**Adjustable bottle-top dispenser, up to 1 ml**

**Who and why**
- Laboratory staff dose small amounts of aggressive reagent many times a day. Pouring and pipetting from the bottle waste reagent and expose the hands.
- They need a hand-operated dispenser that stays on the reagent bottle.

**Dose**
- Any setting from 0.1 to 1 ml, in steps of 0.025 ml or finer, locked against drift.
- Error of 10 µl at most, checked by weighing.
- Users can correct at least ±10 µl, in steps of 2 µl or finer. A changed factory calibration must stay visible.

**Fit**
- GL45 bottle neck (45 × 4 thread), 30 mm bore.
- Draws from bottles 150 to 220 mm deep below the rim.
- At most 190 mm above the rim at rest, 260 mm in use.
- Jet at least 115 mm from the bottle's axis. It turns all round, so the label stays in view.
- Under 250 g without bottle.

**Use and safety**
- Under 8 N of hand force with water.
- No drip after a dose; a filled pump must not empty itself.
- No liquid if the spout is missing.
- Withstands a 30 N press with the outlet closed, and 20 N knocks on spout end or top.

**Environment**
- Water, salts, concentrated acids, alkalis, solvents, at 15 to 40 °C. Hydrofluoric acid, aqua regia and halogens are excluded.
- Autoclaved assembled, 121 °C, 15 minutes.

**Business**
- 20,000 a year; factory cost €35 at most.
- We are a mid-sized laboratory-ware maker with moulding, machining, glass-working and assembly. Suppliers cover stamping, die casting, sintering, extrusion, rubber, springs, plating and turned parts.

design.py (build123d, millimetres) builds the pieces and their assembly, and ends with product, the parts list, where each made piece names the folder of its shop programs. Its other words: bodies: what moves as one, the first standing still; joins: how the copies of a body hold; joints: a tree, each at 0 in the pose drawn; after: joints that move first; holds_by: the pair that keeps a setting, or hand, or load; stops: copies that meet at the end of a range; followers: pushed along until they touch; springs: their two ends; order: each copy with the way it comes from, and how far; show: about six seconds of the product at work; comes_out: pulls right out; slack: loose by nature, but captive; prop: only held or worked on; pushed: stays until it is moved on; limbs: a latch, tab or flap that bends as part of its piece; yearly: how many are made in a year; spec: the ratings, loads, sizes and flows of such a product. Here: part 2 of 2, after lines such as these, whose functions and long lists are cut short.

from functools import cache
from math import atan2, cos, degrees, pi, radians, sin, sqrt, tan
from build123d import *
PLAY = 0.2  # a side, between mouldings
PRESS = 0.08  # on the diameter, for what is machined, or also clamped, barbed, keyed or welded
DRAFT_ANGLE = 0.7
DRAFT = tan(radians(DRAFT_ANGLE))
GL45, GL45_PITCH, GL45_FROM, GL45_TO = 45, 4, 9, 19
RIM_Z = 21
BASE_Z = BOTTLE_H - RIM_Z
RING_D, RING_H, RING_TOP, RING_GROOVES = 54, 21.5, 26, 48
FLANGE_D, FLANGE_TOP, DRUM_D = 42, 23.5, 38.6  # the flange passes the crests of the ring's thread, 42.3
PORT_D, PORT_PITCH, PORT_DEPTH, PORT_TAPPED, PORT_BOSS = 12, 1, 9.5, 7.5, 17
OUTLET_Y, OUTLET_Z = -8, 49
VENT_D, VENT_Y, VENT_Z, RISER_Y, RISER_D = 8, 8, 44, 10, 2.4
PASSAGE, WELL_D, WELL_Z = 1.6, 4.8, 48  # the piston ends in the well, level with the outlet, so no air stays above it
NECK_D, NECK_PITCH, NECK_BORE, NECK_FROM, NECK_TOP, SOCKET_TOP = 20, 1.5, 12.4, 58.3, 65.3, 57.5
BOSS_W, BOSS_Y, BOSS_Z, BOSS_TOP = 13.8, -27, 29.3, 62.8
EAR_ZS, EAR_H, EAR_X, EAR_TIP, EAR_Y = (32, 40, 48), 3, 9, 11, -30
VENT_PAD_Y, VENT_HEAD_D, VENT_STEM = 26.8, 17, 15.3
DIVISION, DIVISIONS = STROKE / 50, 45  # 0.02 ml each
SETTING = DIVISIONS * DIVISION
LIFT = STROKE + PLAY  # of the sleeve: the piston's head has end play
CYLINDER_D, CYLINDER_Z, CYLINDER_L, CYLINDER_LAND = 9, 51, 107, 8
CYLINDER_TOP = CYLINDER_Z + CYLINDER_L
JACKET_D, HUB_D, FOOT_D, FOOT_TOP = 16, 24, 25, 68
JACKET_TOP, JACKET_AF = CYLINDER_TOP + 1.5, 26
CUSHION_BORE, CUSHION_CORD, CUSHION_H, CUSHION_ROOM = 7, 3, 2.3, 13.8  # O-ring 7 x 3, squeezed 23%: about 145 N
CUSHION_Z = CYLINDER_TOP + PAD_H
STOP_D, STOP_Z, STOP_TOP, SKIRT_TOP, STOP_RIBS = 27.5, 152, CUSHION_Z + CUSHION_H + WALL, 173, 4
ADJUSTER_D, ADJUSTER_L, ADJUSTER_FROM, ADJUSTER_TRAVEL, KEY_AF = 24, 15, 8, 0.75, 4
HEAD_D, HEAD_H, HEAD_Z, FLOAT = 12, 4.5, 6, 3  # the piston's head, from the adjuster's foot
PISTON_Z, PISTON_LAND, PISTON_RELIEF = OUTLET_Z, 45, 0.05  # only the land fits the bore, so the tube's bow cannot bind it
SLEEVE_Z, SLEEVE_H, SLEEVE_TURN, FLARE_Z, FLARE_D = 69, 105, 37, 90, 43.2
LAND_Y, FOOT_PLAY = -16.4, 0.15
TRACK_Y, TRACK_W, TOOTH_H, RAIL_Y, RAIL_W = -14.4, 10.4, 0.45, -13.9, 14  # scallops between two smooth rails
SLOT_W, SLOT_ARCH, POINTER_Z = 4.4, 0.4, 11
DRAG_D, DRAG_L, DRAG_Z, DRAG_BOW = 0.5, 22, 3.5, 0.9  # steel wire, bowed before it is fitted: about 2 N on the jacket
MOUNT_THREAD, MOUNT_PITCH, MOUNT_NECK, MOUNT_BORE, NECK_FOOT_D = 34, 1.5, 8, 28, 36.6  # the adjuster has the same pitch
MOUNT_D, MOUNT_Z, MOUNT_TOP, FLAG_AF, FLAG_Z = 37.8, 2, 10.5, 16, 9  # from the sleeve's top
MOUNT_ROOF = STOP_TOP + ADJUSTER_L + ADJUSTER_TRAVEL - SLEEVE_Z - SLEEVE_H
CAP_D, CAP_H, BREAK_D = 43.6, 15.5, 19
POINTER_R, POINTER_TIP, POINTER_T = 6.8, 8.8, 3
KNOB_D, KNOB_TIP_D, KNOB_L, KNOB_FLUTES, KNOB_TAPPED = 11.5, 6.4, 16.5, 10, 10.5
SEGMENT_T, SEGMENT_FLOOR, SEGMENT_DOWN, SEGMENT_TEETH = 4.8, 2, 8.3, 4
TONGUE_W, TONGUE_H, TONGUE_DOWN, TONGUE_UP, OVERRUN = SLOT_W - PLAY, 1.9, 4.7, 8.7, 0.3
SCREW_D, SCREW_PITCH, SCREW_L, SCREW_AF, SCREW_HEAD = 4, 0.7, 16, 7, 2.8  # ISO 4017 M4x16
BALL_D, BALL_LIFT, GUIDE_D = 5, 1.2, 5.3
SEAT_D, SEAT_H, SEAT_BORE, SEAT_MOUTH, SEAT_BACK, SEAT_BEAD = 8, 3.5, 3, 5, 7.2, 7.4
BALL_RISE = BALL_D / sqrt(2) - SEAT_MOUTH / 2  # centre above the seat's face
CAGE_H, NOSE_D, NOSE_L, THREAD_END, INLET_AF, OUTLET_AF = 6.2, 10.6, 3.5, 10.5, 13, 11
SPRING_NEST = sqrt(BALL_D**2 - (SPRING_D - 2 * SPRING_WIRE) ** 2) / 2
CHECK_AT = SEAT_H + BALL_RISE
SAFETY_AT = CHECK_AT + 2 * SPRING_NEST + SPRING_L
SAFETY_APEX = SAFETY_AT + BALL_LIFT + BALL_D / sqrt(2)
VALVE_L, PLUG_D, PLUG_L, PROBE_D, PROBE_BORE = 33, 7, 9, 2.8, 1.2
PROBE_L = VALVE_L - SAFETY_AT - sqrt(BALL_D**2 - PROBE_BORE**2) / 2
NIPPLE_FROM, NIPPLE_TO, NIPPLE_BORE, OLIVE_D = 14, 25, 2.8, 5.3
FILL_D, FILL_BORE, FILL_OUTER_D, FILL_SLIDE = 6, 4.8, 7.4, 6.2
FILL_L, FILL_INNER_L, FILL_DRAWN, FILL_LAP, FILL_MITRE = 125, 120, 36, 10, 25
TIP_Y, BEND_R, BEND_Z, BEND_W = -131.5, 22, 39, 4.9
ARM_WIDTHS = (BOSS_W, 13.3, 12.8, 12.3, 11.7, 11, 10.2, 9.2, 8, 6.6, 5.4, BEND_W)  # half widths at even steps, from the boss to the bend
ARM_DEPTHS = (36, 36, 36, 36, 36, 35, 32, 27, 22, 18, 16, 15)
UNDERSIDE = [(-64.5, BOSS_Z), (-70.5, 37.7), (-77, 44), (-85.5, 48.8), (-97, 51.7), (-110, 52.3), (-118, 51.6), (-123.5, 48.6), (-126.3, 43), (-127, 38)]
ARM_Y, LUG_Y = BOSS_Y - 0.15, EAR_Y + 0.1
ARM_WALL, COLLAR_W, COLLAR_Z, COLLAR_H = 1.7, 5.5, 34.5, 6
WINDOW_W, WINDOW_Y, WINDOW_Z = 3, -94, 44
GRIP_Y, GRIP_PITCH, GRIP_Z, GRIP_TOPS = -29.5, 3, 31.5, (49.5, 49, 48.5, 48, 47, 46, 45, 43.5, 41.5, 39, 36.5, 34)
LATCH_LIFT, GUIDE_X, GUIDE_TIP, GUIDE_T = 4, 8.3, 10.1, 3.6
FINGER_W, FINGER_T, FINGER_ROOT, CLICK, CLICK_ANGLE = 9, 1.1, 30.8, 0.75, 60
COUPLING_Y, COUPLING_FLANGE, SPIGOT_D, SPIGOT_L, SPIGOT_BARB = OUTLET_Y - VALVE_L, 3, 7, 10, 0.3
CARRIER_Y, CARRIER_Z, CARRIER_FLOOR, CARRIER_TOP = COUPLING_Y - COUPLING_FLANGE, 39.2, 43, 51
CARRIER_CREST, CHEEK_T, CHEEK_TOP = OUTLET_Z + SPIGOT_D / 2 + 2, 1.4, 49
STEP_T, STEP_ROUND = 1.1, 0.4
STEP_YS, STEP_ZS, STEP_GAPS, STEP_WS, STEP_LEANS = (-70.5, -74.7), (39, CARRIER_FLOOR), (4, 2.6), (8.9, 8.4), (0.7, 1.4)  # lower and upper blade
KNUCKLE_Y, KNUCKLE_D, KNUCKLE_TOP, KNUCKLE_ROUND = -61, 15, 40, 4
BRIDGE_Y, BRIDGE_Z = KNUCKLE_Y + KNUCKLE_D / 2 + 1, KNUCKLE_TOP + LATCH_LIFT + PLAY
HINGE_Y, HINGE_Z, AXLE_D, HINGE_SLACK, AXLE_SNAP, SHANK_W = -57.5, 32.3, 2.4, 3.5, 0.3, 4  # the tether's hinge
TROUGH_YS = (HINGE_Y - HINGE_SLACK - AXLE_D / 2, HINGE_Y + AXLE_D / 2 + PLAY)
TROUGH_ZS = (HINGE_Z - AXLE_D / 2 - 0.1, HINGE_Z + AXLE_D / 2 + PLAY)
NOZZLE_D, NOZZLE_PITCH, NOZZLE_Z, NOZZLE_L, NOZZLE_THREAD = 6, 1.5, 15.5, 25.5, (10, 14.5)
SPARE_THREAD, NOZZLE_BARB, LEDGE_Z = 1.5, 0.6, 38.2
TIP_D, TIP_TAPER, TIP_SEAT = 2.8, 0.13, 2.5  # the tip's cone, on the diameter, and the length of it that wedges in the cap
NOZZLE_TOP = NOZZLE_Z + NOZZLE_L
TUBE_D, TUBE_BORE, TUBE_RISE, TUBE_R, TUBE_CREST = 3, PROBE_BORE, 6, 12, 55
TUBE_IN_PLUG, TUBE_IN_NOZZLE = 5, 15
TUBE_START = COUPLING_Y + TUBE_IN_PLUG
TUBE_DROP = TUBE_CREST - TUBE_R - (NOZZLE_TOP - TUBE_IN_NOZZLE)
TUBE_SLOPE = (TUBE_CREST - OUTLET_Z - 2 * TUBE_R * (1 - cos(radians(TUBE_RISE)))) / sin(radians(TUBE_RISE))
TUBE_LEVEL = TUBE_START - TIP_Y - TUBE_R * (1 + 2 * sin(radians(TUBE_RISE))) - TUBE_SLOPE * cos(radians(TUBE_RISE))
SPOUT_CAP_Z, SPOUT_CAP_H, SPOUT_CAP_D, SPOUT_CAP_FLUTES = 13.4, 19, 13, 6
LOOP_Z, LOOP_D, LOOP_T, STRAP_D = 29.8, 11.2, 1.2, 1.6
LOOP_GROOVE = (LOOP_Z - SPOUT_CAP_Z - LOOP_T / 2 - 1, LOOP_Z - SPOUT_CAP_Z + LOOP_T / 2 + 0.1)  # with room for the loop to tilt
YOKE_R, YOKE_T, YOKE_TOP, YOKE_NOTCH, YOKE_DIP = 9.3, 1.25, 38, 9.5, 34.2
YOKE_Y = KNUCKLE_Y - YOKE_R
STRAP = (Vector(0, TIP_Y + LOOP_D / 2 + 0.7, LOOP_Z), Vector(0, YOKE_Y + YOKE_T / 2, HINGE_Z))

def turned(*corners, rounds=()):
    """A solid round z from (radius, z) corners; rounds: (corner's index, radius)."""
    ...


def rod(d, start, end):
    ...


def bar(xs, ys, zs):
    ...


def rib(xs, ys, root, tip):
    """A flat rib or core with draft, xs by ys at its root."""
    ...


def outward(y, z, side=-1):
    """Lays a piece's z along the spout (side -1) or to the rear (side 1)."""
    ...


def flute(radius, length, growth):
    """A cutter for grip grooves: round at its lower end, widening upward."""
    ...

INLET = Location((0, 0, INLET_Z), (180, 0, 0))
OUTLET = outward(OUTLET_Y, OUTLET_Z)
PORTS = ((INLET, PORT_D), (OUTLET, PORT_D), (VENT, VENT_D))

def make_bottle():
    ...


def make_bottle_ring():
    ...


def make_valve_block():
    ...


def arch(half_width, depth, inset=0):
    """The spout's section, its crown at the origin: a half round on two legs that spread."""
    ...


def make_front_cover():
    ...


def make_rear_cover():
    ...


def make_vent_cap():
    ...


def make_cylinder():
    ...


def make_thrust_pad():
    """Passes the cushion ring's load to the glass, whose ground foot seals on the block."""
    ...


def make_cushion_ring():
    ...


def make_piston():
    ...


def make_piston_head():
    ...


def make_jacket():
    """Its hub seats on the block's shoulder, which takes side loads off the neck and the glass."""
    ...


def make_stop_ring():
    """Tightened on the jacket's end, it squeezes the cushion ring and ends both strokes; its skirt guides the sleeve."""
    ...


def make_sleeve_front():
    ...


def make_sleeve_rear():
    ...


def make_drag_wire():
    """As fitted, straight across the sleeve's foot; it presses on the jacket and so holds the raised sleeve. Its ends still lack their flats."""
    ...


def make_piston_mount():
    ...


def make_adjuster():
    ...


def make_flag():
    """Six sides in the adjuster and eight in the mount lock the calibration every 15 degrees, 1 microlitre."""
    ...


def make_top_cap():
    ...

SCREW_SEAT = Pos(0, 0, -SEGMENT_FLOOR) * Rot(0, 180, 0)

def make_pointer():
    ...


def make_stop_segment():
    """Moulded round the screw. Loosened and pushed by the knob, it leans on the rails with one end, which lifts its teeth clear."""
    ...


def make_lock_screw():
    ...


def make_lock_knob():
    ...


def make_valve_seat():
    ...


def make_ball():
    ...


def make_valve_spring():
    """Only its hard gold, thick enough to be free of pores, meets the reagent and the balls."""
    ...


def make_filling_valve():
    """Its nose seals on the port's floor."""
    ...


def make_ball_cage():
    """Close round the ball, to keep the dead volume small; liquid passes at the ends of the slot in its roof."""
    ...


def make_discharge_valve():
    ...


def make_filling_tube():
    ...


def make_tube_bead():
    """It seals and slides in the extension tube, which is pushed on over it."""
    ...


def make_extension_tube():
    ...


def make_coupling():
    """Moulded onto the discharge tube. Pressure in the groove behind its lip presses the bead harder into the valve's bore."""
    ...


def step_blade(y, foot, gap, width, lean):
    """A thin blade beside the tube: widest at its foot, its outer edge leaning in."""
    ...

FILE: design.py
def make_carrier():
    """It holds the coupling; two pairs of blades step down from its cheeks, beside the tube, and give a hold while the housing is raised."""
    side, back, floor = GUIDE_X - 1.2, CARRIER_Y - GUIDE_T, CARRIER_FLOOR
    ends, half = (back + 1, *(y + STEP_T / 2 for y in STEP_YS)), []
    with BuildPart() as carrier:
        add([rib((-GUIDE_TIP, GUIDE_TIP), (CARRIER_Y, back), floor, end) for end in (CARRIER_Z, CARRIER_CREST)])  # cross wall; its ends run in the housing
        add([bar((way * 5.5, way * GUIDE_TIP), (CARRIER_Y, back), (CARRIER_TOP, BOSS_TOP)) for way in (1, -1)], mode=Mode.SUBTRACT)
        with Locations(outward(CARRIER_Y, OUTLET_Z, 1)):
            CounterSinkHole(SPIGOT_D / 2, SPIGOT_D / 2 + 0.4, GUIDE_T, 60)
        # the tube enters by this slit, which then lets the eye spring over the coupling's barb
        add(rib((-TUBE_D / 2 - PLAY, TUBE_D / 2 + PLAY), (CARRIER_Y + 1, back - 1), CARRIER_CREST, OUTLET_Z), mode=Mode.SUBTRACT)
        with BuildSketch(Plane.YZ):  # the floor ties the cheeks together, and steps up over the raised knuckle
            Polygon((ends[0], floor), (BRIDGE_Y, floor), (BRIDGE_Y - 0.2, BRIDGE_Z), (ends[1], BRIDGE_Z), (ends[1] + 0.1, BRIDGE_Z + CHEEK_T),
                    (BRIDGE_Y + 0.5, BRIDGE_Z + CHEEK_T), (BRIDGE_Y + 2, floor + CHEEK_T), (ends[0], floor + CHEEK_T), align=None)
        extrude(amount=side, both=True)
        for k, step in enumerate(zip(STEP_YS, STEP_ZS, STEP_GAPS, STEP_WS, STEP_LEANS)):
            outer = STEP_WS[k] - STEP_LEANS[k] - 0.3
            half += [step_blade(*step), rib((outer - CHEEK_T, outer), ends[k:k + 2], floor, CHEEK_TOP)]
        add([*half, *(piece.mirror(Plane.YZ) for piece in half)])
    return carrier.part


def guide_groove(top):
    """What the carrier's cross wall runs in."""
    tip = GUIDE_TIP + PLAY + (CARRIER_FLOOR - BOSS_Z) * DRAFT
    return rib((-tip, tip), (CARRIER_Y + 0.35, CARRIER_Y - GUIDE_T - 0.35), BOSS_Z, top)


def axle_slot(reach=KNUCKLE_D):
    """The tether's axle snaps down its throat, turns in its trough, and slides forward there as the cap is drawn off the tip."""
    (front, rear), (floor, roof), throat = TROUGH_YS, TROUGH_ZS, AXLE_D - AXLE_SNAP
    with BuildPart() as slot:
        with BuildSketch(Plane.YZ):
            Polygon((front, floor), (rear, floor), (rear, KNUCKLE_TOP), (rear - AXLE_D - 2 * PLAY, KNUCKLE_TOP), (rear - AXLE_D - 2 * PLAY, roof + 2),
                    (rear - throat, roof + 0.6), (rear - throat, roof), (front, roof), align=None)
        extrude(amount=reach, both=True)
    return slot.part


def knuckle_form(inset):
    """The round, domed knuckle that the tether's yoke goes round."""
    r, top = KNUCKLE_D / 2 - inset, KNUCKLE_TOP - inset
    return Pos(0, KNUCKLE_Y) * turned((0, BOSS_Z), (r, BOSS_Z), (r - 0.15, top), (0, top), rounds=[(2, KNUCKLE_ROUND - inset)])


def make_stop_bar():
    """Its ends stop the raised housing, its finger clicks under the carrier when the housing is down, and its knuckle carries the tether."""
    face, top, room, ramp = CARRIER_Y + 0.1, CARRIER_Z - LATCH_LIFT, (-FINGER_W / 2 - 1.2, FINGER_W / 2 + 1.2), CLICK / tan(radians(CLICK_ANGLE))
    back, rim = CARRIER_Y - GUIDE_T, KNUCKLE_Y + KNUCKLE_D / 2
    with BuildPart() as finger:
        with BuildSketch(Plane.YZ):
            Polygon((face + 0.1, BOSS_Z), (face + 0.1 + FINGER_T, BOSS_Z), (face + 0.1 + FINGER_T, FINGER_ROOT), (face + FINGER_T - 0.4, CARRIER_Z + 0.5),
                    (face, CARRIER_Z + 0.5), (face, CARRIER_Z + 0.08), (face - CLICK, CARRIER_Z + 0.08 - ramp), (face - CLICK, CARRIER_Z - 0.8),
                    (face, CARRIER_Z - 1.4), align=None)
        extrude(amount=FINGER_W / 2, both=True)
        add(rib((-FINGER_W / 2, FINGER_W / 2), (face - 2, face + 2), BOSS_Z, CARRIER_Z + 1), mode=Mode.INTERSECT)
    with BuildPart() as stop:
        add([guide_groove(top), rib((PLAY * 2 - GUIDE_X, GUIDE_X - PLAY * 2), (CARRIER_Y, face + 4), BOSS_Z, top)])
        add([rib(room, (face - 2, face + 2.4), top, FINGER_ROOT), rib(room, (face - 2, face + 0.95), top, BOSS_Z)], mode=Mode.SUBTRACT)
        add(finger.part)
        add([knuckle_form(0), rib((-SHANK_W, SHANK_W), (KNUCKLE_Y, back), BOSS_Z, top)])
        hollow = knuckle_form(ARM_WALL) & rib((-KNUCKLE_D, KNUCKLE_D), (KNUCKLE_Y - KNUCKLE_D, TROUGH_YS[1]), BOSS_Z, KNUCKLE_TOP)
        web = rib((-0.8, 0.8), (KNUCKLE_Y - KNUCKLE_D, rim), KNUCKLE_TOP, BOSS_Z)
        add([hollow - web, axle_slot(), rib((1.6 - SHANK_W, SHANK_W - 1.6), (rim - 0.6, back - 0.4), KNUCKLE_TOP, TROUGH_ZS[0])], mode=Mode.SUBTRACT)
    return stop.part


@cache
def spout_form(inset):
    """The housing's body, inset from the outside: the arm and its bend."""
    front = TIP_Y - BEND_W
    root, bend = Vector(ARM_Y, BOSS_TOP), Vector(front + BEND_R, BEND_Z + BEND_R)
    crowns = [root + (bend - root) * k / (len(ARM_WIDTHS) - 1) for k in range(len(ARM_WIDTHS))]
    sections = [outward(p.X, p.Y) * arch(half_width, depth + inset / 2, inset) for p, half_width, depth in zip(crowns, ARM_WIDTHS, ARM_DEPTHS)]
    with BuildPart() as form:
        loft(sections)
        revolve(sections[-1], Axis((0, bend.X, BEND_Z), (1, 0, 0)), 90)
    return form.part


def under_spout():
    """All that lies below the housing's rim."""
    with BuildPart() as under:
        with BuildSketch(Plane.YZ) as outline:
            with BuildLine():
                Spline(*UNDERSIDE)
                Polyline(UNDERSIDE[-1], (UNDERSIDE[-1][0] - 0.25, COLLAR_Z), (-200, COLLAR_Z), (-200, -20), (20, -20), (20, BOSS_Z), UNDERSIDE[0])
            make_face()
            fillet(outline.vertices().sort_by_distance(UNDERSIDE[0])[0], 3)
        extrude(amount=60, both=True)
    return under.part


def collar_form(half_width, height):
    """The housing's end round the nozzle: round in front, square behind."""
    with BuildPart() as form:
        with BuildSketch(Plane.XY.offset(COLLAR_Z)):
            with Locations((0, TIP_Y)):
                Circle(half_width)
                Rectangle(2 * half_width, 8, align=(Align.CENTER, Align.MIN))
        extrude(amount=height, taper=DRAFT_ANGLE)
    return form.part


def barb_recess(reach):
    """The nozzle's barbs catch on its floor, in both sides of the collar."""
    half = NOZZLE_D / 2 + NOZZLE_BARB + PLAY
    return bar((-half, half), (TIP_Y - 0.4, reach), (LEDGE_Z, NOZZLE_TOP + 0.1))


def make_spout_housing():
    with BuildPart() as grips:
        with BuildSketch(Plane.YZ):
            for k, top in enumerate(GRIP_TOPS):
                with Locations((GRIP_Y - k * GRIP_PITCH, (GRIP_Z + top) / 2)):
                    SlotOverall(top - GRIP_Z, 1.4, rotation=90)
        extrude(amount=BOSS_W + 2, both=True)
        add(spout_form(-0.5), mode=Mode.INTERSECT)
    with BuildPart() as inside:
        for side in (1, -1):
            add(rib((side * (GUIDE_X - 0.1), side * BOSS_W), (CARRIER_Y + 1.6, CARRIER_Y - GUIDE_T - 1.6), BOSS_TOP, BOSS_Z - 1))  # guide for the carrier
            add([bar((side * (EAR_X + PLAY), side * BOSS_W), (BOSS_Y, LUG_Y), (z, z + EAR_H)) for z in EAR_ZS])  # lugs
            for front, foot in ((NOZZLE_D / 2 - 0.15, COLLAR_Z - 1), (1.3, NOZZLE_TOP + 0.1)):  # lips behind and above the nozzle
                add(rib((side * (TUBE_D / 2 + 0.1), side * BOSS_W), (TIP_Y + front, UNDERSIDE[-1][0] + 0.2), BOSS_TOP - 3, foot))
        add(guide_groove(BOSS_TOP), mode=Mode.SUBTRACT)
        add(rib((-5.5, 5.5), (CARRIER_Y - 1.1, CARRIER_Y - GUIDE_T + 1.1), BOSS_TOP, CARRIER_CREST))  # lower stop
    with BuildPart() as housing:
        add([spout_form(0), grips.part, collar_form(COLLAR_W, COLLAR_H)])
        add([room - inside.part for room in (spout_form(ARM_WALL), collar_form(NOZZLE_D / 2 + 0.15, NOZZLE_TOP + 0.1 - COLLAR_Z))], mode=Mode.SUBTRACT)
        add([under_spout(), barb_recess(UNDERSIDE[-2][0])], mode=Mode.SUBTRACT)
        with BuildSketch(Plane.XY.offset(WINDOW_Z)):
            SlotCenterPoint((0, TIP_Y), (0, WINDOW_Y - WINDOW_W / 2), WINDOW_W)
        extrude(amount=BOSS_TOP - WINDOW_Z, taper=-DRAFT_ANGLE, mode=Mode.SUBTRACT)
        add(outward(TIP_Y, WINDOW_Z) * rod(WINDOW_W, 0, 10), mode=Mode.SUBTRACT)
    return housing.part


def make_discharge_tube(hollow=True):
    with BuildPart() as tube:
        with BuildLine(Plane.YZ):
            run = Line((0, 0), (-TUBE_LEVEL, 0))
            for angle, straight in ((-TUBE_RISE, TUBE_SLOPE), (90 + TUBE_RISE, TUBE_DROP)):
                bend = JernArc(run @ 1, run % 1, TUBE_R, angle)
                run = Line(bend @ 1, bend @ 1 + (bend % 1) * straight)
        with BuildSketch(Plane.XZ):
            Circle(TUBE_D / 2)
            if hollow:
                Circle(TUBE_BORE / 2, mode=Mode.SUBTRACT)
        sweep()
    return tube.part


def make_nozzle():
    r, ledge, cone = NOZZLE_D / 2, LEDGE_Z - NOZZLE_Z, NOZZLE_THREAD[0] - 1
    with BuildPart() as nozzle:
        with BuildSketch(Plane.XZ):  # square back, against turning, with a barb on each side
            Polygon((0, NOZZLE_L - 6), (r, NOZZLE_L - 6), (r, ledge), (r + NOZZLE_BARB, ledge), (r + NOZZLE_BARB, ledge + 0.8), (r, NOZZLE_L), (0, NOZZLE_L),
                    align=None)
            mirror(about=Plane.YZ)
        extrude(amount=r, dir=(0, 1, 0))
        add(turned((0, 0), (TIP_D / 2, 0), ((TIP_D + cone * TIP_TAPER) / 2, cone), (r, NOZZLE_THREAD[0]), (r, NOZZLE_L), (0, NOZZLE_L)))
        add([rod(TUBE_BORE, 0, NOZZLE_L), rod(TUBE_D, NOZZLE_L - TUBE_IN_NOZZLE, NOZZLE_L)], mode=Mode.SUBTRACT)
    return nozzle.part


def make_spout_cap():
    """Its taper wedges on the nozzle's tip while the thread still has a turn to spare."""
    r, tip, thread, groove = SPOUT_CAP_D / 2, NOZZLE_Z - SPOUT_CAP_Z, NOZZLE_D / 2, LOOP_D / 2 - 0.45
    taper = [((TIP_D - PRESS + z * TIP_TAPER) / 2, tip + z) for z in (TIP_SEAT, -0.7)]
    (low, high), (start, end) = LOOP_GROOVE, [tip + z for z in NOZZLE_THREAD]
    with BuildPart() as cap:
        add(turned((0, 0), (3.4, 0), (4, 9.5), (5.4, 13), (LOOP_D / 2 + 0.25, low), (groove, low), (groove, high), (r, high), (r, SPOUT_CAP_H),
                   (r - 1.5, SPOUT_CAP_H), (thread + 0.7, end), (thread, end), (thread, start - 1.5), (2.3, start - 2.5), (2.1, tip + TIP_SEAT + 1),
                   *taper, (0, tip - 0.7), rounds=[(1, 0.8), (3, 6), (8, 0.6)]))
        with PolarLocations(4.9, SPOUT_CAP_FLUTES):
            add(Pos(0, 0, 9.2) * Rot(0, 183.5, 0) * flute(1.4, 11, 0), mode=Mode.SUBTRACT)
    return cap.part


def make_tether():
    """It is hinged by its yoke, so the open cap falls back under the spout's root and hangs there."""
    edge, boss, along = LOOP_D / 2 + 1.4, AXLE_D / 2 + 1, STRAP[0] - STRAP[1]
    with BuildPart() as tether:
        with BuildSketch(Plane.XY.offset(HINGE_Z), mode=Mode.PRIVATE) as yoke:
            with Locations((0, KNUCKLE_Y + YOKE_R)):
                for r, mode in ((YOKE_R, Mode.ADD), (YOKE_R - YOKE_T, Mode.SUBTRACT)):
                    SlotCenterToCenter(2 * YOKE_R, 2 * r, rotation=90, mode=mode)
            split(bisect_by=Plane.XZ.offset(-HINGE_Y))
        for end in (YOKE_TOP, BOSS_Z):
            extrude(yoke.sketch, abs(end - HINGE_Z), dir=(0, 0, end - HINGE_Z), taper=1.5)
        with BuildSketch(Plane.YZ):  # its cheeks narrow to the axle
            Polygon((YOKE_Y - 1, BOSS_Z), (KNUCKLE_Y, BOSS_Z), (HINGE_Y, HINGE_Z - boss + 0.3), (HINGE_Y, HINGE_Z + boss - 0.3), (KNUCKLE_Y - 3, YOKE_TOP),
                    (YOKE_Y - 1, YOKE_TOP), align=None)
        extrude(amount=YOKE_R + 1, both=True, mode=Mode.INTERSECT)
        add([Solid.make_cone(STRAP_D / 2, 0.58, along.length, Plane(STRAP[1], z_dir=along)), Solid.make_cone(1.6, 0.7, 6, Plane(STRAP[1], z_dir=along))])
        add(outward(KNUCKLE_Y, YOKE_DIP + YOKE_NOTCH) * rod(2 * YOKE_NOTCH, 0, 2 * YOKE_R), mode=Mode.SUBTRACT)
        with Locations(Pos(0, HINGE_Y, HINGE_Z) * Rot(0, 90, 0)):
            add([rod(AXLE_D, -YOKE_R, YOKE_R), *[rod(2 * boss, side * (KNUCKLE_D / 2 + PLAY), side * (YOKE_R + PLAY)) for side in (1, -1)]])
        add(Pos(0, TIP_Y, LOOP_Z) * turned((LOOP_D / 2, -LOOP_T / 2), (edge, -LOOP_T / 2), (edge, LOOP_T / 2), (LOOP_D / 2, LOOP_T / 2),
                                           rounds=[(1, 0.5), (2, 0.5)]))
    return tether.part


PUMP = Pos(0, 0, BASE_Z)
SLEEVE = PUMP * Pos(0, 0, SLEEVE_Z) * Rot(0, 0, SLEEVE_TURN)
HEAD = SLEEVE * Pos(0, 0, SLEEVE_H)
LOCK = SLEEVE * outward(0, POINTER_Z)
FLIP = Rot(180, 0, 0)

if __name__ == "__main__":
    seat, ball = make_valve_seat(), make_ball()
    assembly = Compound(children=[
        Location() * make_bottle(),  # Bottle-1
        PUMP * make_bottle_ring(),  # Bottle ring-1
        PUMP * make_valve_block(),  # Valve block-1
        PUMP * make_front_cover(),  # Front cover-1
        PUMP * make_rear_cover(),  # Rear cover-1
        PUMP * outward(VENT_PAD_Y, VENT_Z, 1) * make_vent_cap(),  # Vent cap-1
        PUMP * Pos(0, 0, CYLINDER_Z) * make_cylinder(),  # Cylinder-1
        PUMP * make_jacket(),  # Jacket-1
        PUMP * Pos(0, 0, CYLINDER_TOP) * make_thrust_pad(),  # Thrust pad-1
        PUMP * Pos(0, 0, CUSHION_Z + CUSHION_H / 2) * make_cushion_ring(),  # Cushion ring-1
        PUMP * Pos(0, 0, STOP_Z) * make_stop_ring(),  # Stop ring-1
        PUMP * INLET * make_filling_valve(),  # Filling valve-1
        PUMP * INLET * make_ball_cage(),  # Ball cage-1
        PUMP * INLET * Pos(0, 0, CAGE_H + SEAT_H) * FLIP * seat,  # Valve seat-1
        PUMP * INLET * Pos(0, 0, CAGE_H - BALL_RISE) * ball,  # Valve ball-1
        PUMP * INLET * Pos(0, 0, NIPPLE_FROM) * make_filling_tube(),  # Filling tube-1
        PUMP * INLET * Pos(0, 0, NIPPLE_FROM + FILL_INNER_L) * make_tube_bead(),  # Tube bead-1
        PUMP * INLET * Pos(0, 0, NIPPLE_FROM + FILL_DRAWN) * make_extension_tube(),  # Extension tube-1
        PUMP * OUTLET * make_discharge_valve(),  # Discharge valve-1
        PUMP * OUTLET * seat,  # Valve seat-2
        PUMP * OUTLET * Pos(0, 0, CHECK_AT) * ball,  # Valve ball-2
        PUMP * OUTLET * Pos(0, 0, CHECK_AT + SPRING_NEST) * make_valve_spring(),  # Valve spring-1
        PUMP * OUTLET * Pos(0, 0, SAFETY_AT) * ball,  # Valve ball-3
        PUMP * OUTLET * Pos(0, 0, VALVE_L) * make_coupling(),  # Coupling-1
        PUMP * make_carrier(),  # Carrier-1
        PUMP * Pos(0, TUBE_START, OUTLET_Z) * make_discharge_tube(),  # Discharge tube-1
        PUMP * Pos(0, TIP_Y, NOZZLE_Z) * make_nozzle(),  # Nozzle-1
        PUMP * make_spout_housing(),  # Spout housing-1
        PUMP * make_stop_bar(),  # Stop bar-1
        PUMP * Pos(0, TIP_Y, SPOUT_CAP_Z) * make_spout_cap(),  # Spout cap-1
        PUMP * make_tether(),  # Tether-1
        SLEEVE * make_sleeve_front(),  # Sleeve front-1
        SLEEVE * make_sleeve_rear(),  # Sleeve rear-1
        SLEEVE * Pos(0, (JACKET_D + DRAG_D) / 2, DRAG_Z) * Rot(0, 90, 0) * make_drag_wire(),  # Drag wire-1
        LOCK * Pos(0, 0, -LAND_Y) * make_pointer(),  # Pointer-1
        LOCK * Pos(0, 0, -TRACK_Y) * make_stop_segment(),  # Stop segment-1
        LOCK * Pos(0, 0, -TRACK_Y) * SCREW_SEAT * make_lock_screw(),  # Lock screw-1
        LOCK * Pos(0, 0, POINTER_T - LAND_Y) * make_lock_knob(),  # Lock knob-1
        HEAD * make_piston_mount(),  # Piston mount-1
        HEAD * Pos(0, 0, STOP_TOP - SLEEVE_Z - SLEEVE_H) * make_adjuster(),  # Adjuster-1
        PUMP * Pos(0, 0, PISTON_Z) * make_piston(),  # Piston-1
        PUMP * Pos(0, 0, STOP_TOP + HEAD_Z) * make_piston_head(),  # Piston head-1
        HEAD * Pos(0, 0, FLAG_Z) * make_flag(),  # Flag-1
        HEAD * make_top_cap(),  # Top cap-1
    ])


def at(place, x=0, y=0, z=0):
    return [round(v, 3) for v in (place * Pos(x, y, z)).position]


def thread(male, d, pitch, start, end, place=Location()):
    return {"male": male, "d": d, "pitch": pitch, "from": at(place, z=start), "to": at(place, z=end)}


def made(name, material, finish, *threads, **words):
    return {name: {"folder": name.lower().replace(" ", "_"), "material": material, "finish": finish,
                   **({"threads": list(threads)} if threads else {}), **words}}


def put(copy, way, travel):
    return {"put": [copy], "from": way, "travel": travel}


def act(name, joint, start, end, grip, point, hold, by, curve):
    return {"act": name, "joint": joint, "from": start, "to": end, "grip": grip, "at": point, "hold": hold, "by": by, "curve": curve, "source": "worked"}


UP, DOWN, FRONT, BACK = [0, 0, 1], [0, 0, -1], [0, -1, 0], [0, 1, 0]
FACING, BEHIND = (at(Rot(0, 0, SLEEVE_TURN), y=way) for way in (-1, 1))
GLASS, LIGHT, GREY, DARK, RED, MILKY = "borosilicate glass 3.3", "#c3d2d3 plastic", "#8299a4 plastic", "#20282b plastic", "#c8143c plastic", "#e4eaea plastic"
VALVE_THREAD = thread(True, PORT_D, PORT_PITCH, NOSE_L, THREAD_END)
AXIS, IN_VALVE, OUT_VALVE, TIP = at(PUMP), PUMP * INLET, PUMP * OUTLET, PUMP * Pos(0, TIP_Y)
RING_TURNS = 360 * (GL45_TO - GL45_FROM) / GL45_PITCH
CAP_TURNS = 360 * (NOZZLE_THREAD[1] - NOZZLE_THREAD[0]) / NOZZLE_PITCH + 180  # and half a turn to run off
SWING = 85  # degrees, to where the open cap hangs
LOOSE = 2  # turns of the knob that free the segment
KNOB_TURNS = round(360 * (SCREW_L - SEGMENT_FLOOR - (TRACK_Y - LAND_Y) - POINTER_T) / SCREW_PITCH)
MOUNT_TURNS = 360 * (MOUNT_NECK - MOUNT_Z) / MOUNT_PITCH
CALIBRATE = 360 * ADJUSTER_TRAVEL / MOUNT_PITCH
SPOUT_OFF = round(PROBE_L + 1)
FILL_OUT = FILL_L - FILL_LAP - FILL_DRAWN

product = {
    "name": "Bottle-top dispenser, 0.1 to 1 ml",
    "yearly": 20000,
    "pieces": {
        "Bottle": {"bought": "laboratory bottle GL45, 500 ml", "material": GLASS, "finish": "clear", "grams": 330, "prop": True,
                   "threads": [thread(True, GL45, GL45_PITCH, GL45_FROM, GL45_TO, PUMP)]},
        **made("Bottle ring", "PP", GREY, thread(False, GL45, GL45_PITCH, GL45_FROM, FLANGE_TOP - 0.5)),
        **made("Valve block", "PFA", MILKY, thread(True, NECK_D, NECK_PITCH, NECK_FROM, NECK_TOP),
               *[thread(False, d, PORT_PITCH, PORT_DEPTH - PORT_TAPPED, PORT_DEPTH, place) for place, d in PORTS]),
        **made("Front cover", "PP", LIGHT),
        **made("Rear cover", "PP", LIGHT),
        **made("Vent cap", "PP", LIGHT, thread(True, VENT_D, PORT_PITCH, -VENT_STEM, 8 - VENT_STEM)),
        **made("Cylinder", GLASS, "clear"),
        **made("Jacket", "PP-GF30", DARK, thread(False, NECK_D, NECK_PITCH, NECK_FROM + 1, NECK_TOP + 0.3),
               thread(True, JACKET_D, NECK_PITCH, STOP_Z - 2, JACKET_TOP)),
        **made("Stop ring", "PP-GF30", DARK, thread(False, JACKET_D, NECK_PITCH, 0, JACKET_TOP - STOP_Z)),
        **made("Thrust pad", "PP-GF30", DARK),
        "Cushion ring": {"bought": "ORING 7x3", "material": "rubber FFKM", "finish": "black rubber"},  # 80 Shore A
        **made("Filling valve", "PFA", MILKY, VALVE_THREAD),
        **made("Ball cage", "ETFE", MILKY),
        **made("Valve seat", GLASS, "clear"),
        "Valve ball": {"bought": "precision glass ball 5 mm", "material": GLASS, "finish": "clear", "grams": 0.15},
        **made("Filling tube", "FEP", MILKY, flexible=True),
        **made("Tube bead", "FEP", MILKY),
        **made("Extension tube", "FEP", MILKY, flexible=True),
        **made("Discharge valve", "PFA", MILKY, VALVE_THREAD, set=True),
        **made("Valve spring", "stainless steel 316", "gold"),
        **made("Coupling", "ETFE", MILKY),
        **made("Carrier", "PP", LIGHT),
        **made("Discharge tube", "ETFE", MILKY, flexible=True),
        **made("Nozzle", "ETFE", "#a9a8dc plastic", thread(True, NOZZLE_D, NOZZLE_PITCH, NOZZLE_THREAD[0], NOZZLE_THREAD[1] + SPARE_THREAD)),
        **made("Spout housing", "PP", LIGHT),
        **made("Stop bar", "PP", "#56606c plastic"),
        **made("Spout cap", "PP", RED,
               thread(False, NOZZLE_D, NOZZLE_PITCH, NOZZLE_THREAD[0] - SPARE_THREAD, NOZZLE_THREAD[1], Pos(0, 0, NOZZLE_Z - SPOUT_CAP_Z))),
        **made("Tether", "PP", LIGHT, flexible=True),
        **made("Sleeve front", "PP", LIGHT),
        **made("Sleeve rear", "PP", LIGHT, thread(True, MOUNT_THREAD, MOUNT_PITCH, SLEEVE_H + 0.5, SLEEVE_H + MOUNT_NECK)),
        **made("Drag wire", "stainless steel 316", "stainless steel"),
        **made("Pointer", "PP", RED),
        **made("Stop segment", "PP-GF30", DARK),
        "Lock screw": {"bought": "ISO4017 M4x16", "material": "stainless steel 316", "finish": "stainless steel"},
        **made("Lock knob", "PP-GF30", RED, thread(False, SCREW_D, SCREW_PITCH, 0, KNOB_TAPPED)),
        **made("Piston mount", "PP-GF30", GREY, thread(False, MOUNT_THREAD, MOUNT_PITCH, MOUNT_Z, MOUNT_NECK),
               thread(False, ADJUSTER_D, MOUNT_PITCH, 0, MOUNT_ROOF)),
        **made("Adjuster", "PP-GF30", DARK, thread(True, ADJUSTER_D, MOUNT_PITCH, ADJUSTER_FROM, ADJUSTER_L)),
        **made("Piston", "quartz glass", "clear"),
        **made("Piston head", "PP", DARK),
        **made("Flag", "PP", RED),
        **made("Top cap", "PP", GREY),
    },
    "bodies": {
        "bottle": ["Bottle-1"],
        "ring": ["Bottle ring-1"],
        "pump": ["Valve block-1", "Front cover-1", "Rear cover-1", "Vent cap-1", "Cylinder-1", "Jacket-1", "Thrust pad-1", "Cushion ring-1", "Stop ring-1",
                 "Filling valve-1", "Ball cage-1", "Valve seat-1", "Filling tube-1", "Tube bead-1", "Discharge valve-1", "Valve seat-2", "Valve spring-1"],
        "extension": ["Extension tube-1"],
        "inlet ball": ["Valve ball-1"],
        "outlet ball": ["Valve ball-2"],
        "safety ball": ["Valve ball-3"],
        "spout": ["Coupling-1", "Carrier-1", "Discharge tube-1"],
        "housing": ["Spout housing-1", "Stop bar-1", "Nozzle-1"],
        "tether": ["Tether-1"],
        "cap": ["Spout cap-1"],
        "sleeve": ["Sleeve front-1", "Sleeve rear-1", "Drag wire-1"],
        "plunger": ["Piston mount-1"],
        "adjuster": ["Adjuster-1", "Piston-1", "Piston head-1"],
        "flag": ["Flag-1"],
        "lid": ["Top cap-1"],
        "pointer": ["Pointer-1"],
        "segment": ["Stop segment-1", "Lock screw-1"],
        "knob": ["Lock knob-1"],
    },
    "joins": [
        ["Cylinder-1", "Valve block-1", "press"], ["Front cover-1", "Rear cover-1", "snap"],
        ["Valve seat-1", "Filling valve-1", "press"], ["Ball cage-1", "Filling valve-1", "press"], ["Filling tube-1", "Filling valve-1", "press"],
        ["Valve seat-2", "Discharge valve-1", "press"], ["Valve seat-2", "Discharge valve-1", "stake"],
        ["Coupling-1", "Discharge tube-1", "overmould"], ["Nozzle-1", "Discharge tube-1", "overmould"], ["Tube bead-1", "Filling tube-1", "overmould"],
        ["Coupling-1", "Carrier-1", "snap"], ["Nozzle-1", "Spout housing-1", "snap"],
        ["Stop bar-1", "Spout housing-1", "weld"], ["Sleeve front-1", "Sleeve rear-1", "weld"],
        ["Drag wire-1", "Sleeve rear-1", "press"],
        ["Stop segment-1", "Lock screw-1", "overmould"], ["Piston head-1", "Piston-1", "overmould"],
    ],
    "joints": [
        {"name": "mounting", "type": "screw", "on": "bottle", "moves": "ring", "at": AXIS, "axis": UP, "pitch": GL45_PITCH,
         "range": [0, RING_TURNS], "comes_out": True},
        {"name": "swivel", "type": "hinge", "on": "ring", "moves": "pump", "at": AXIS, "axis": UP, "holds_by": ["Valve block-1", "Bottle ring-1"]},
        {"name": "telescope", "type": "slide", "on": "pump", "moves": "extension", "at": at(IN_VALVE, z=FILL_L), "axis": DOWN,
         "range": [-FILL_DRAWN, FILL_OUT], "comes_out": True, "after": {"mounting": RING_TURNS}, "holds_by": ["Extension tube-1", "Tube bead-1"]},
        {"name": "inlet", "type": "slide", "on": "pump", "moves": "inlet ball", "at": at(IN_VALVE, z=CAGE_H - BALL_RISE), "axis": UP,
         "range": [0, BALL_LIFT], "holds_by": "load"},
        {"name": "outlet", "type": "slide", "on": "pump", "moves": "outlet ball", "at": at(OUT_VALVE, z=CHECK_AT), "axis": FRONT,
         "range": [0, BALL_LIFT], "holds_by": "load"},
        {"name": "safety", "type": "slide", "on": "pump", "moves": "safety ball", "at": at(OUT_VALVE, z=SAFETY_AT), "axis": FRONT, "range": [0, BALL_LIFT]},
        {"name": "spout", "type": "slide", "on": "pump", "moves": "spout", "at": at(OUT_VALVE, z=VALVE_L), "axis": FRONT,
         "range": [0, SPOUT_OFF], "comes_out": True, "after": {"latch": LATCH_LIFT}, "holds_by": ["Coupling-1", "Discharge valve-1"]},
        {"name": "latch", "type": "slide", "on": "spout", "moves": "housing", "at": at(PUMP, 0, CARRIER_Y, OUTLET_Z), "axis": UP,
         "range": [0, LATCH_LIFT], "holds_by": "hand"},  # held up by hand, and down by the click finger
        {"name": "swing", "type": "hinge", "on": "housing", "moves": "tether", "at": at(PUMP, 0, HINGE_Y, HINGE_Z), "axis": [1, 0, 0],
         "range": [0, SWING], "slack": True, "after": {"uncap": CAP_TURNS}},
        {"name": "uncap", "type": "screw", "on": "tether", "moves": "cap", "at": at(TIP, z=NOZZLE_Z), "axis": DOWN, "pitch": NOZZLE_PITCH,
         "range": [0, CAP_TURNS], "comes_out": True, "holds_by": ["Spout cap-1", "Nozzle-1"]},
        {"name": "stroke", "type": "turn-slide", "on": "pump", "moves": "sleeve", "at": at(PUMP, z=STOP_Z), "axis": UP,
         "range": [0, LIFT], "holds_by": ["Drag wire-1", "Jacket-1"]},
        {"name": "cleaning", "type": "screw", "on": "sleeve", "moves": "plunger", "at": at(HEAD), "axis": UP, "pitch": MOUNT_PITCH,
         "range": [0, MOUNT_TURNS], "comes_out": True},
        {"name": "lid", "type": "slide", "on": "plunger", "moves": "lid", "at": at(HEAD), "axis": UP, "range": [0, CAP_H], "comes_out": True,
         "holds_by": ["Top cap-1", "Piston mount-1"]},
        {"name": "flag", "type": "slide", "on": "plunger", "moves": "flag", "at": at(HEAD, z=FLAG_Z), "axis": UP, "range": [0, 6], "comes_out": True,
         "after": {"lid": CAP_H}},
        {"name": "calibrate", "type": "screw", "on": "plunger", "moves": "adjuster", "at": at(HEAD), "axis": UP, "pitch": MOUNT_PITCH,
         "range": [-CALIBRATE, CALIBRATE], "after": {"lid": CAP_H, "flag": 6, "stroke.slide": 2}},  # screwed down, it lifts the sleeve by itself
        {"name": "volume", "type": "slide", "on": "sleeve", "moves": "pointer", "at": at(LOCK, z=-LAND_Y), "axis": UP, "range": [-OVERRUN, SETTING + OVERRUN],
         "after": {"lock": 360 * LOOSE, "release": LOOSE * SCREW_PITCH}, "holds_by": ["Stop segment-1", "Sleeve front-1"]},
        {"name": "release", "type": "slide", "on": "pointer", "moves": "segment", "at": at(LOCK, z=-TRACK_Y), "axis": BEHIND,
         "range": [0, LOOSE * SCREW_PITCH], "after": {"lock": 360 * LOOSE}},
        {"name": "lock", "type": "screw", "on": "segment", "moves": "knob", "at": at(LOCK, z=-LAND_Y), "axis": FACING, "pitch": SCREW_PITCH,
         "range": [0, KNOB_TURNS], "comes_out": True},
    ],
    "stops": [
        {"joint": "stroke.slide", "at": 0, "between": ["Adjuster-1", "Stop ring-1"]},
        {"joint": "stroke.slide", "at": LIFT, "between": ["Stop segment-1", "Stop ring-1"]},
        {"joint": "volume", "at": -OVERRUN, "between": ["Pointer-1", "Sleeve front-1"]},
        {"joint": "volume", "at": SETTING + OVERRUN, "between": ["Stop segment-1", "Sleeve front-1"]},
        {"joint": "release", "at": 0, "between": ["Stop segment-1", "Sleeve front-1"]},
        {"joint": "release", "at": LOOSE * SCREW_PITCH, "between": ["Lock knob-1", "Pointer-1"]},
        {"joint": "lid", "at": 0, "between": ["Top cap-1", "Piston mount-1"]},
        {"joint": "flag", "at": 0, "between": ["Flag-1", "Piston mount-1"]},
        {"joint": "calibrate", "at": CALIBRATE, "between": ["Adjuster-1", "Piston mount-1"]},
        {"joint": "latch", "at": 0, "between": ["Spout housing-1", "Carrier-1"]},
        {"joint": "latch", "at": LATCH_LIFT, "between": ["Stop bar-1", "Carrier-1"]},
        {"joint": "spout", "at": 0, "between": ["Coupling-1", "Discharge valve-1"]},
        {"joint": "inlet", "at": 0, "between": ["Valve ball-1", "Valve seat-1"]},
        {"joint": "inlet", "at": BALL_LIFT, "between": ["Valve ball-1", "Ball cage-1"]},
        {"joint": "outlet", "at": 0, "between": ["Valve ball-2", "Valve seat-2"]},
        {"joint": "safety", "at": BALL_LIFT, "between": ["Valve ball-3", "Discharge valve-1"]},
        {"joint": "telescope", "at": -FILL_DRAWN, "between": ["Extension tube-1", "Filling valve-1"]},
    ],
    "followers": [{"joint": "safety", "between": ["Valve ball-3", "Coupling-1"], "toward": 1},
                  {"joint": "click", "between": ["click", "Carrier-1"], "toward": -1},
                  {"joint": "strap", "between": ["strap", "Spout cap-1"], "pushed": True}],
    "limbs": [{"name": "strap", "of": "Tether-1", "box": [[-10, TIP_Y - 10, 25], [10, YOKE_Y - 1, 35]], "at": at(PUMP, 0, YOKE_Y - 1, HINGE_Z),
               "axis": [1, 0, 0], "range": [-1, 6]},
              {"name": "click", "of": "Stop bar-1",
               "box": [[-FINGER_W / 2 - 1, CARRIER_Y - 1, FINGER_ROOT + 0.2], [FINGER_W / 2 + 1, CARRIER_Y + 2, CARRIER_Z + 1]],
               "at": at(PUMP, 0, CARRIER_Y + 0.5, FINGER_ROOT + 0.2), "axis": [-1, 0, 0], "range": [0, 7]}],
    "springs": [{"copy": "Valve spring-1", "from": ["outlet ball", at(OUT_VALVE, z=CHECK_AT + SPRING_NEST)],
                 "to": ["safety ball", at(OUT_VALVE, z=SAFETY_AT - SPRING_NEST)]},
                {"copy": "Discharge tube-1", "from": ["spout", at(PUMP, 0, COUPLING_Y - COUPLING_FLANGE - SPIGOT_L, OUTLET_Z)],
                 "to": ["housing", at(TIP, z=NOZZLE_TOP)]}],  # it bends as the housing is raised

    "order": [
        {"group": "filling valve", "steps": [{"put": ["Filling valve-1"]}, put("Valve seat-1", UP, 15), put("Valve ball-1", UP, 15),
                                             put("Ball cage-1", UP, 15)]},
        {"group": "discharge valve", "steps": [{"put": ["Discharge valve-1"]}, put("Valve ball-3", BACK, 25), put("Valve spring-1", BACK, 20),
                                               put("Valve ball-2", BACK, 15), put("Valve seat-2", BACK, 10)]},
        # coupling, nozzle, segment, piston head and tube bead are moulded on, not pushed on
        {"group": "tube", "steps": [{"put": ["Discharge tube-1"]}, put("Coupling-1", BACK, 20), put("Nozzle-1", DOWN, 20)]},
        {"group": "cap", "steps": [{"put": ["Stop bar-1"]}, put("Tether-1", UP, 12), put("Spout cap-1", UP, 25)]},
        {"group": "spout", "steps": [{"put": ["@tube"]}, {"put": ["Carrier-1"], "path": [[0, -SPIGOT_L - 0.5, 0], [0, 0, -15]]}]},
        {"group": "segment", "steps": [{"put": ["Lock screw-1"]}, put("Stop segment-1", FACING, 25)]},
        {"group": "rear shell", "steps": [{"put": ["Sleeve rear-1"]}, put("Drag wire-1", FACING, 20)]},
        {"group": "sleeve", "steps": [{"put": ["Sleeve front-1"]}, put("@segment", BEHIND, 30), put("Pointer-1", FACING, 20), put("Lock knob-1", FACING, 15),
                                      put("@rear shell", BEHIND, 30)]},
        {"group": "plunger", "steps": [{"put": ["Piston-1"]}, put("Piston head-1", UP, 5), put("Adjuster-1", BEHIND, 20), put("Piston mount-1", UP, 25)]},
        {"group": "suction", "steps": [{"put": ["Filling tube-1"]}, put("Tube bead-1", DOWN, 10), put("Extension tube-1", DOWN, 95)]},
        {"group": "dispenser", "steps": [
            {"put": ["Valve block-1"]}, put("Cylinder-1", UP, 20), put("Bottle ring-1", UP, 170), put("Jacket-1", UP, 110),
            put("Rear cover-1", BACK, 35), put("Front cover-1", FRONT, 40), put("Vent cap-1", BACK, 20),
            put("@sleeve", UP, 100), put("Thrust pad-1", UP, 30), put("Cushion ring-1", UP, 25), put("Stop ring-1", UP, 35),
            put("@filling valve", DOWN, 35), put("@discharge valve", FRONT, 30),
            put("@spout", FRONT, 20), put("Spout housing-1", UP, 40), put("@cap", DOWN, 25),
            put("@plunger", UP, 140), put("Flag-1", UP, 10), put("Top cap-1", UP, 15), put("@suction", DOWN, 20)]},
        {"put": ["Bottle-1"]}, put("@dispenser", UP, 175),
    ],
    "show": [
        {"move": {"uncap": CAP_TURNS}, "seconds": 0.7},
        {"move": {"swing": SWING}, "seconds": 0.6},
        {"move": {"inlet": BALL_LIFT, "stroke.slide": LIFT}, "seconds": 1.5},
        {"move": {"inlet": 0, "outlet": BALL_LIFT, "stroke.slide": 0}, "seconds": 1.5},
        {"move": {"outlet": 0, "lock": 360 * LOOSE}, "seconds": 0.5},
        {"move": {"release": LOOSE * SCREW_PITCH}, "seconds": 0.2},
        {"move": {"volume": 25 * DIVISION}, "seconds": 1},
    ],
    "spec": {
        "mates": [["Bottle ring-1", "GL45 cap"], ["Bottle-1", "GL45 neck"]],
        "wetted": ["Valve block-1", "Cylinder-1", "Piston-1", "Filling valve-1", "Ball cage-1", "Discharge valve-1", "Valve seat-1", "Valve seat-2",
                   "Valve ball-1", "Valve ball-2", "Valve ball-3", "Valve spring-1", "Filling tube-1", "Tube bead-1", "Extension tube-1",
                   "Coupling-1", "Discharge tube-1", "Nozzle-1", "Spout cap-1"],
        "meets": ["water", "salt solutions", "concentrated acids", "alkalis", "solvents", "ethanol", "bleach", "autoclave"],  # no hydrofluoric acid, aqua regia or halogens
        "range_c": [15, 121],
        "bar": 6,
        "loads": [{"in": "Cylinder-1", "bar": 6}, {"joint": "stroke.slide", "newtons": 30},
                  {"on": "Spout housing-1", "newtons": 20, "way": DOWN, "at": at(TIP, z=OUTLET_Z)},  # knocks, with the bottle held
                  {"on": "Top cap-1", "newtons": 20, "way": [1, 0, 0], "at": at(HEAD, z=CAP_H / 2)}],
        "flows": [
            {"of": "water", "bar": 0.6, "in": at(IN_VALVE, z=NIPPLE_FROM + FILL_DRAWN + FILL_L - 4), "out": at(PUMP, z=WELL_Z + 0.5),
             "open": {"inlet": BALL_LIFT}, "shut": {"inlet": 0}, "bore": 0.5},
            {"of": "water", "bar": 6, "in": at(PUMP, z=WELL_Z + 0.5), "out": at(TIP, z=NOZZLE_Z + 1), "open": {"outlet": BALL_LIFT, "uncap": CAP_TURNS},
             "shut": {"outlet": 0, "uncap": CAP_TURNS}, "bore": 0.5},
            {"of": "water", "bar": 6, "in": at(PUMP, z=WELL_Z + 0.5), "out": at(OUT_VALVE, z=SAFETY_APEX + 1), "open": {"outlet": BALL_LIFT},
             "shut": {"outlet": BALL_LIFT, "latch": LATCH_LIFT, "spout": SPOUT_OFF}, "bore": 0.5},
            {"of": "air", "bar": 0.1, "in": at(PUMP, 0, VENT_PAD_Y + 1, VENT_Z), "out": at(PUMP, 0, RISER_Y, RIM_Z + 1), "bore": 1},
        ],
        "acts": [
            act("plug in spout", "spout", SPOUT_OFF, 0, "Spout housing-1", at(PUMP, BOSS_W - 1, -40, 42), "Front cover-1",
                [["Coupling-1", "Discharge valve-1"], "Valve spring-1"], [[SPOUT_OFF, 0], [8, 0], [7, 45], [6, 40], [0, 41]]),
            act("lower spout housing", "latch", LATCH_LIFT, 0, "Spout housing-1", at(PUMP, BOSS_W - 1, -40, 42), "Front cover-1",
                ["click", ["click", "Carrier-1"]], [[LATCH_LIFT, 1.3], [0.6, 1.3], [0.3, -1], [0, 2]]),
            act("raise spout housing", "latch", 0, LATCH_LIFT, "Spout housing-1", at(PUMP, BOSS_W - 1, -40, 42), "Front cover-1",
                ["click", ["click", "Carrier-1"]], [[0, 1], [0.4, 14], [0.6, 1.5], [LATCH_LIFT, 1.8]]),
            act("extend filling tube", "telescope", -FILL_DRAWN, 0, "Extension tube-1", at(IN_VALVE, FILL_OUTER_D / 2, 0, 100), "Filling tube-1",
                [["Extension tube-1", "Tube bead-1"]], [[-FILL_DRAWN, 45], [1 - FILL_DRAWN, 40], [0, 40]]),
            act("screw cap onto bottle", "mounting", RING_TURNS, 0, "Bottle ring-1", at(PUMP, RING_D / 2, 0, RING_H / 2), "Bottle-1",
                [["Valve block-1", "Bottle-1"]], [[RING_TURNS, 30], [25, 40], [0, 1000]]),
            act("swivel to the label", "swivel", 0, 90, "Spout housing-1", at(PUMP, 11.8, -62, 49), "Bottle-1",
                [["Valve block-1", "Bottle ring-1"], ["Valve block-1", "Bottle-1"]], [[0, 10], [3, 8], [90, 8]]),
            act("loosen lock knob", "lock", 0, 360 * LOOSE, "Lock knob-1", at(LOCK, 4, 0, 28), "Sleeve rear-1", [["Lock knob-1", "Pointer-1"]],
                [[0, 80], [30, 5], [360 * LOOSE, 3]]),
            act("slide pointer", "volume", 0, 25 * DIVISION, "Lock knob-1", at(LOCK, 4, 0, 28), "Sleeve rear-1", [["Pointer-1", "Sleeve front-1"]],
                [[0, 0.3], [25 * DIVISION, 0.3]]),
            act("tighten lock knob", "lock", 360 * LOOSE, 0, "Lock knob-1", at(LOCK, 4, 0, 28), "Sleeve rear-1", [["Lock knob-1", "Pointer-1"]],
                [[360 * LOOSE, 3], [30, 5], [0, 120]]),
            act("unscrew spout cap", "uncap", 0, CAP_TURNS, "Spout cap-1", at(TIP, 3.7, 0, SPOUT_CAP_Z + 5), "Spout housing-1", [["Spout cap-1", "Nozzle-1"]],
                [[0, 50], [round(360 * PRESS / TIP_TAPER / NOZZLE_PITCH), 3], [CAP_TURNS, 3]]),
            act("lift sleeve to fill", "stroke.slide", 0, LIFT, "Top cap-1", at(HEAD, CAP_D / 2, 0, 4), "Bottle-1",
                [["Piston-1", "Cylinder-1"], ["Drag wire-1", "Jacket-1"], "suction"],
                [[0, 2.6], [2, 2.2], [LIFT - 0.3, 2.2], [LIFT, 6]]),
            act("press to dispense", "stroke.slide", LIFT, 0, "Top cap-1", at(HEAD, z=CAP_H), "Bottle-1",
                [["Piston-1", "Cylinder-1"], ["Drag wire-1", "Jacket-1"], "back pressure"],
                [[LIFT, 2.2], [LIFT - 2, 2], [0.3, 2], [0, 6]]),
            act("unscrew piston mount", "cleaning", 0, MOUNT_TURNS, "Top cap-1", at(HEAD, CAP_D / 2, 0, 5), "Sleeve rear-1",
                [["Piston mount-1", "Sleeve rear-1"]], [[0, 300], [20, 15], [MOUNT_TURNS, 10]]),
        ],
    },
}
